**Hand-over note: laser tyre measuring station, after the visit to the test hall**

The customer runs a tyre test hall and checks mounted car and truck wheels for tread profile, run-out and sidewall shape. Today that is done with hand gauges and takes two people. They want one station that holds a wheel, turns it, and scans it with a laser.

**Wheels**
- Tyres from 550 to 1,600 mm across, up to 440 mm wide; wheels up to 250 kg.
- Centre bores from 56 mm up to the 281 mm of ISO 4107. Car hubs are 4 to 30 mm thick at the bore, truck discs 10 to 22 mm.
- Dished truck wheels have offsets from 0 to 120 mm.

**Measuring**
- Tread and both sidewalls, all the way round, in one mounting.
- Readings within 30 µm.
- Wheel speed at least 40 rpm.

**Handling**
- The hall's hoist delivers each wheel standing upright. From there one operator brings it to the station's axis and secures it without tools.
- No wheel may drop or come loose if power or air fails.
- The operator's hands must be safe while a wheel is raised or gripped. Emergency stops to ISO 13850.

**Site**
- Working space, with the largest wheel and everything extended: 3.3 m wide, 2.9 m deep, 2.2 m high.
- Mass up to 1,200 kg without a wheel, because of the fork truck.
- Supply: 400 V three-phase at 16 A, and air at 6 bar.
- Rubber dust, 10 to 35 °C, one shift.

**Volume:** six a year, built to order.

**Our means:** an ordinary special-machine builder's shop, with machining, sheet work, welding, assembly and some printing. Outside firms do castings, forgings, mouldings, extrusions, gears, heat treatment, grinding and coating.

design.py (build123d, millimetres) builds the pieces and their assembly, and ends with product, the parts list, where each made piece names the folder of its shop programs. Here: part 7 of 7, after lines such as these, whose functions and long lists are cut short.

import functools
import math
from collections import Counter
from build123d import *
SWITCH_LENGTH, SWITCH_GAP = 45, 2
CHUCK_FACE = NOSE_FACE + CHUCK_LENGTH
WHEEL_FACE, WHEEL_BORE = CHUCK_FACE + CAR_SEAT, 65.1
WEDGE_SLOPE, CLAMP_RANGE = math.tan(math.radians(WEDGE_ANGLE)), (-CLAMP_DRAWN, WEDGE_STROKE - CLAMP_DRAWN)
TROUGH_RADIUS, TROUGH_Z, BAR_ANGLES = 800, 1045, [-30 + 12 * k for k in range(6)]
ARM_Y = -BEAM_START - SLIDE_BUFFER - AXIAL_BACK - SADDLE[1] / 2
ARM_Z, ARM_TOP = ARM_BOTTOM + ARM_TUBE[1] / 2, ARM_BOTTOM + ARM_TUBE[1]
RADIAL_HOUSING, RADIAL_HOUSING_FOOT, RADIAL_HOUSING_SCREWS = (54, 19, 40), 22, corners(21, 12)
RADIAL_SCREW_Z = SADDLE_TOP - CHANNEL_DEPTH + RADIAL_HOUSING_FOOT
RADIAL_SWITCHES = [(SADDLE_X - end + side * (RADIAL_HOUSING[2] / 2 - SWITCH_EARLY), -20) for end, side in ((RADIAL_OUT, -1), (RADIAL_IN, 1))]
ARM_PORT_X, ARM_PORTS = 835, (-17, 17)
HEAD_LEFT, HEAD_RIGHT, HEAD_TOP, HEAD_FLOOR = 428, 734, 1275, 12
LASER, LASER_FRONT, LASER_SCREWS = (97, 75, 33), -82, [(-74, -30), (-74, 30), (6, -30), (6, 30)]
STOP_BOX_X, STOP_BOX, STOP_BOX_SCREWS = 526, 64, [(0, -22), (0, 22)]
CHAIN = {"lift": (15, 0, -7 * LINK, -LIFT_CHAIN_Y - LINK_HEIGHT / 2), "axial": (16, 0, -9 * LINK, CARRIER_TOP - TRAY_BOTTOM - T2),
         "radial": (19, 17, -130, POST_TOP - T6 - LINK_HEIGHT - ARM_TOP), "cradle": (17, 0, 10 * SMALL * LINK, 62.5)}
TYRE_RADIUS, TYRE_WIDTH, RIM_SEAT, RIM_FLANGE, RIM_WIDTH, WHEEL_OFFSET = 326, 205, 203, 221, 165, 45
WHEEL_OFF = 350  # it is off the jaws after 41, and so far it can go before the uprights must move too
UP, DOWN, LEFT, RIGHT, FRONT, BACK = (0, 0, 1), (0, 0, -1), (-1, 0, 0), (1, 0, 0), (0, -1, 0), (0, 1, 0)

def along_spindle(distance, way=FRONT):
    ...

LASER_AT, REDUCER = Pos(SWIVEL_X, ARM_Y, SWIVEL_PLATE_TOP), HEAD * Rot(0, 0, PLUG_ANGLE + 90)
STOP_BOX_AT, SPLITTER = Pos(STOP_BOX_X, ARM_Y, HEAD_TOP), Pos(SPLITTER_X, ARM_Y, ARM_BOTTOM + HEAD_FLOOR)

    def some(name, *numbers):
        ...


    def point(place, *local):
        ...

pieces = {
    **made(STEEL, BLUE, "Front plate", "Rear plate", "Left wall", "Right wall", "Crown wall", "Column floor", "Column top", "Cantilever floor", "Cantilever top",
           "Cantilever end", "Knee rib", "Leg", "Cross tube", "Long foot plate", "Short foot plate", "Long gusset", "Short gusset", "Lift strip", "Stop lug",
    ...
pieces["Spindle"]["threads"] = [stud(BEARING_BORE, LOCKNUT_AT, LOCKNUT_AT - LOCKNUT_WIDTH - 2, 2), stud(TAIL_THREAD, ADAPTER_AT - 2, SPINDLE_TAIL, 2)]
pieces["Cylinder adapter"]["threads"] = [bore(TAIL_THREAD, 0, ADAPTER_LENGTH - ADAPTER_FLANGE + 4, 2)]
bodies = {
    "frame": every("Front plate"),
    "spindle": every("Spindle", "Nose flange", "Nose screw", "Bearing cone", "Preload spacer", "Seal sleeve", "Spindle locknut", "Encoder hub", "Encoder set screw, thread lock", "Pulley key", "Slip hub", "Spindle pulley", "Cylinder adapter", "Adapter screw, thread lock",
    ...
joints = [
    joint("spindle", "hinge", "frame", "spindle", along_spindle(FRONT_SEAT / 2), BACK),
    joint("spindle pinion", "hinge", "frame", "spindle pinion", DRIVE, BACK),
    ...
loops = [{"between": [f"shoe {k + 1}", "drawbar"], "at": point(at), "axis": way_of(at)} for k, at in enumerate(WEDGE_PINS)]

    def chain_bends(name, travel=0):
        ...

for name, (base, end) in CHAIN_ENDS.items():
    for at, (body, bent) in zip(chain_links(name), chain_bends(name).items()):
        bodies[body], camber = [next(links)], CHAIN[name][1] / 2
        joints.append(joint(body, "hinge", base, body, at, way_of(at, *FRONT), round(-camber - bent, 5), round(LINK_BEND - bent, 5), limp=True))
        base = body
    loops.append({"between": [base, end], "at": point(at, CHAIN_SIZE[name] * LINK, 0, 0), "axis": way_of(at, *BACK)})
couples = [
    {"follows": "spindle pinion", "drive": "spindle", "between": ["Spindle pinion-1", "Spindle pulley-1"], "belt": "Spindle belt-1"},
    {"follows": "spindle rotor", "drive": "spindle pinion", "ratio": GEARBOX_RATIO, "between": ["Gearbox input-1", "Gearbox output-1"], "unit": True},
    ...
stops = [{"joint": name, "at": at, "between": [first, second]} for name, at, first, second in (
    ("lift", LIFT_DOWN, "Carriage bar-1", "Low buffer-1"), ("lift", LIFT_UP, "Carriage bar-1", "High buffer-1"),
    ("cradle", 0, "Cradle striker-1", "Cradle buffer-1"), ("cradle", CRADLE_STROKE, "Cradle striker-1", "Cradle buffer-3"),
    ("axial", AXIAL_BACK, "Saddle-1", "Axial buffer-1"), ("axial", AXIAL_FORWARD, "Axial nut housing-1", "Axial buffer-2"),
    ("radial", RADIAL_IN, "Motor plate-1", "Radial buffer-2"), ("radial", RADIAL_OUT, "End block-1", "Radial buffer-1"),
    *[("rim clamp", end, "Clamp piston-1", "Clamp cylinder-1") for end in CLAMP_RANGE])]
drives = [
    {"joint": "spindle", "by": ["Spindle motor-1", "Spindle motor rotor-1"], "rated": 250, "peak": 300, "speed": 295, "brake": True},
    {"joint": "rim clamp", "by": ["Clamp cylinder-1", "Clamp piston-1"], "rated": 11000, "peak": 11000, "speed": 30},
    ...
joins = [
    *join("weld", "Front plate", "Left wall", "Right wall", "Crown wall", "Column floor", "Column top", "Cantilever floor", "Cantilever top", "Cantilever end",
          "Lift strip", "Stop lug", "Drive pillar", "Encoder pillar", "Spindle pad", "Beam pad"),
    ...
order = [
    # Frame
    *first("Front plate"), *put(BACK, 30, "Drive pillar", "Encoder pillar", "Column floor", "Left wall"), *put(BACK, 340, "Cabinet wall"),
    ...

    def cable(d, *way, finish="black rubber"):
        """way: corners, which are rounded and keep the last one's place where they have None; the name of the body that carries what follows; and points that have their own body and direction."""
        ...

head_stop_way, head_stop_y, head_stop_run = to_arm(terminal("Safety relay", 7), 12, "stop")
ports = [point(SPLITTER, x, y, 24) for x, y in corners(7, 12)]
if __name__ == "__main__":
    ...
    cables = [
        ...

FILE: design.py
        *[cable(4, "arm", port, (*port[:2], ARM_Z), *[(700, ARM_Y + 34, ARM_Z), (x - 70, ARM_Y + 34, ARM_Z + 12)] * k, (x, ARM_Y + y, ARM_Z + 12),
                (x, ARM_Y + y, RADIAL_SCREW_Z + RADIAL_HOUSING[1] + SWITCH_GAP + SWITCH_LENGTH)) for k, (port, (x, y)) in enumerate(zip((ports[2], ports[1]), RADIAL_SWITCHES))],
        cable(4, *head_stop_way, (ARM_PORT_X + 47, head_stop_y, head_stop_run), (ARM_PORT_X + 7, ARM_Y + ARM_PORTS[1], head_stop_run + 16), (None, None, ARM_Z + 8), (552, ARM_Y + 6, None),
              (None, None, HEAD_TOP - 45), (STOP_BOX_X, ARM_Y, HEAD_TOP - 22), point(STOP_BOX_AT, 0, 0, 22)),
    ]

    # ------------------------------------------------------------ show
    def run(pose, *moves):
        steps = []
        for tenths, target in moves:
            for k in range(1, tenths + 1):
                ease = (1 - math.cos(math.pi * k / tenths)) / 2
                now = {name: round(value + (target.get(name, value) - value) * ease, 2) for name, value in pose.items()}
                links = {body: round(bent - drawn, 5) for name in CHAIN for (body, bent), drawn in
                         zip(chain_bends(name, now[name] * (-1 if name in ("axial", "cradle") else 1)).items(), chain_bends(name).values())}
                steps.append({"move": now | links, "seconds": 0.1, "steady": True})
            pose = now
        return steps

    TREAD, PARKED = -WHEEL_FACE + WHEEL_OFFSET - ARM_Y, {"axial": 0, "radial": 0, "swivel": 0}
    show = run({"spindle": 0, "rim clamp": 0, "lift": 0, "cradle": 0, "wheel": 0, **PARKED},
               (8, {"axial": TREAD + 90, "radial": 8}),
               (11, {"axial": TREAD - 260, "spindle": 360}),
               (8, {"radial": -200, "swivel": -90, "spindle": 540}),
               (6, {"radial": 8, "swivel": 0, "spindle": 720}),
               (9, {"axial": 0, "radial": 150}),
               (11, {"lift": 594}),
               (3, {"rim clamp": CLAMP_RANGE[0]}),
               (7, {"cradle": WHEEL_OFF, "wheel": WHEEL_OFF}))

    WHEEL_KG = 250
    product = {
        "name": "Laser tyre measuring station",
        "yearly": 6,
        "pieces": pieces, "bodies": bodies, "joins": joins, "joints": joints, "loops": loops, "couples": couples, "stops": stops, "drives": drives,
        "tools": [{"on": "Laser sensor-1", "at": point(LASER_AT, LASER_FRONT, 0, LASER[2] / 2), "payload_kg": 0.6},
                  {"on": "Chuck body-1", "at": point(along_spindle(CHUCK_FACE)), "payload_kg": WHEEL_KG},
                  {"on": "Cradle bar-3", "at": [-60, -WHEEL_FACE, TROUGH_Z - TROUGH_RADIUS], "payload_kg": WHEEL_KG}],
        "carries": [{"on": some("Cradle bar", 3, 4), "newtons": round(9.81 * WHEEL_KG)}],
        "cables": cables, "order": order, "show": show,
        "tolerances": {"together": [["Beam flange", "Front plate"]]},
        "spec": {"size": [2110, 2230, 1640], "grams": 940000, "volts": 400, "watts": 2500,  # the mass is an estimate, with the 19 kg wheel
                 "work": [{"drive": "rim clamp", "by": "fluid", "out": "jaw 1", "travel": 16, "newtons": 5000, "rated": 11000}],
                 "loads": [{"on": "Chuck body-1", "newtons": round(9.81 * WHEEL_KG), "way": list(DOWN), "at": point(along_spindle(WHEEL_FACE))}]},
    }
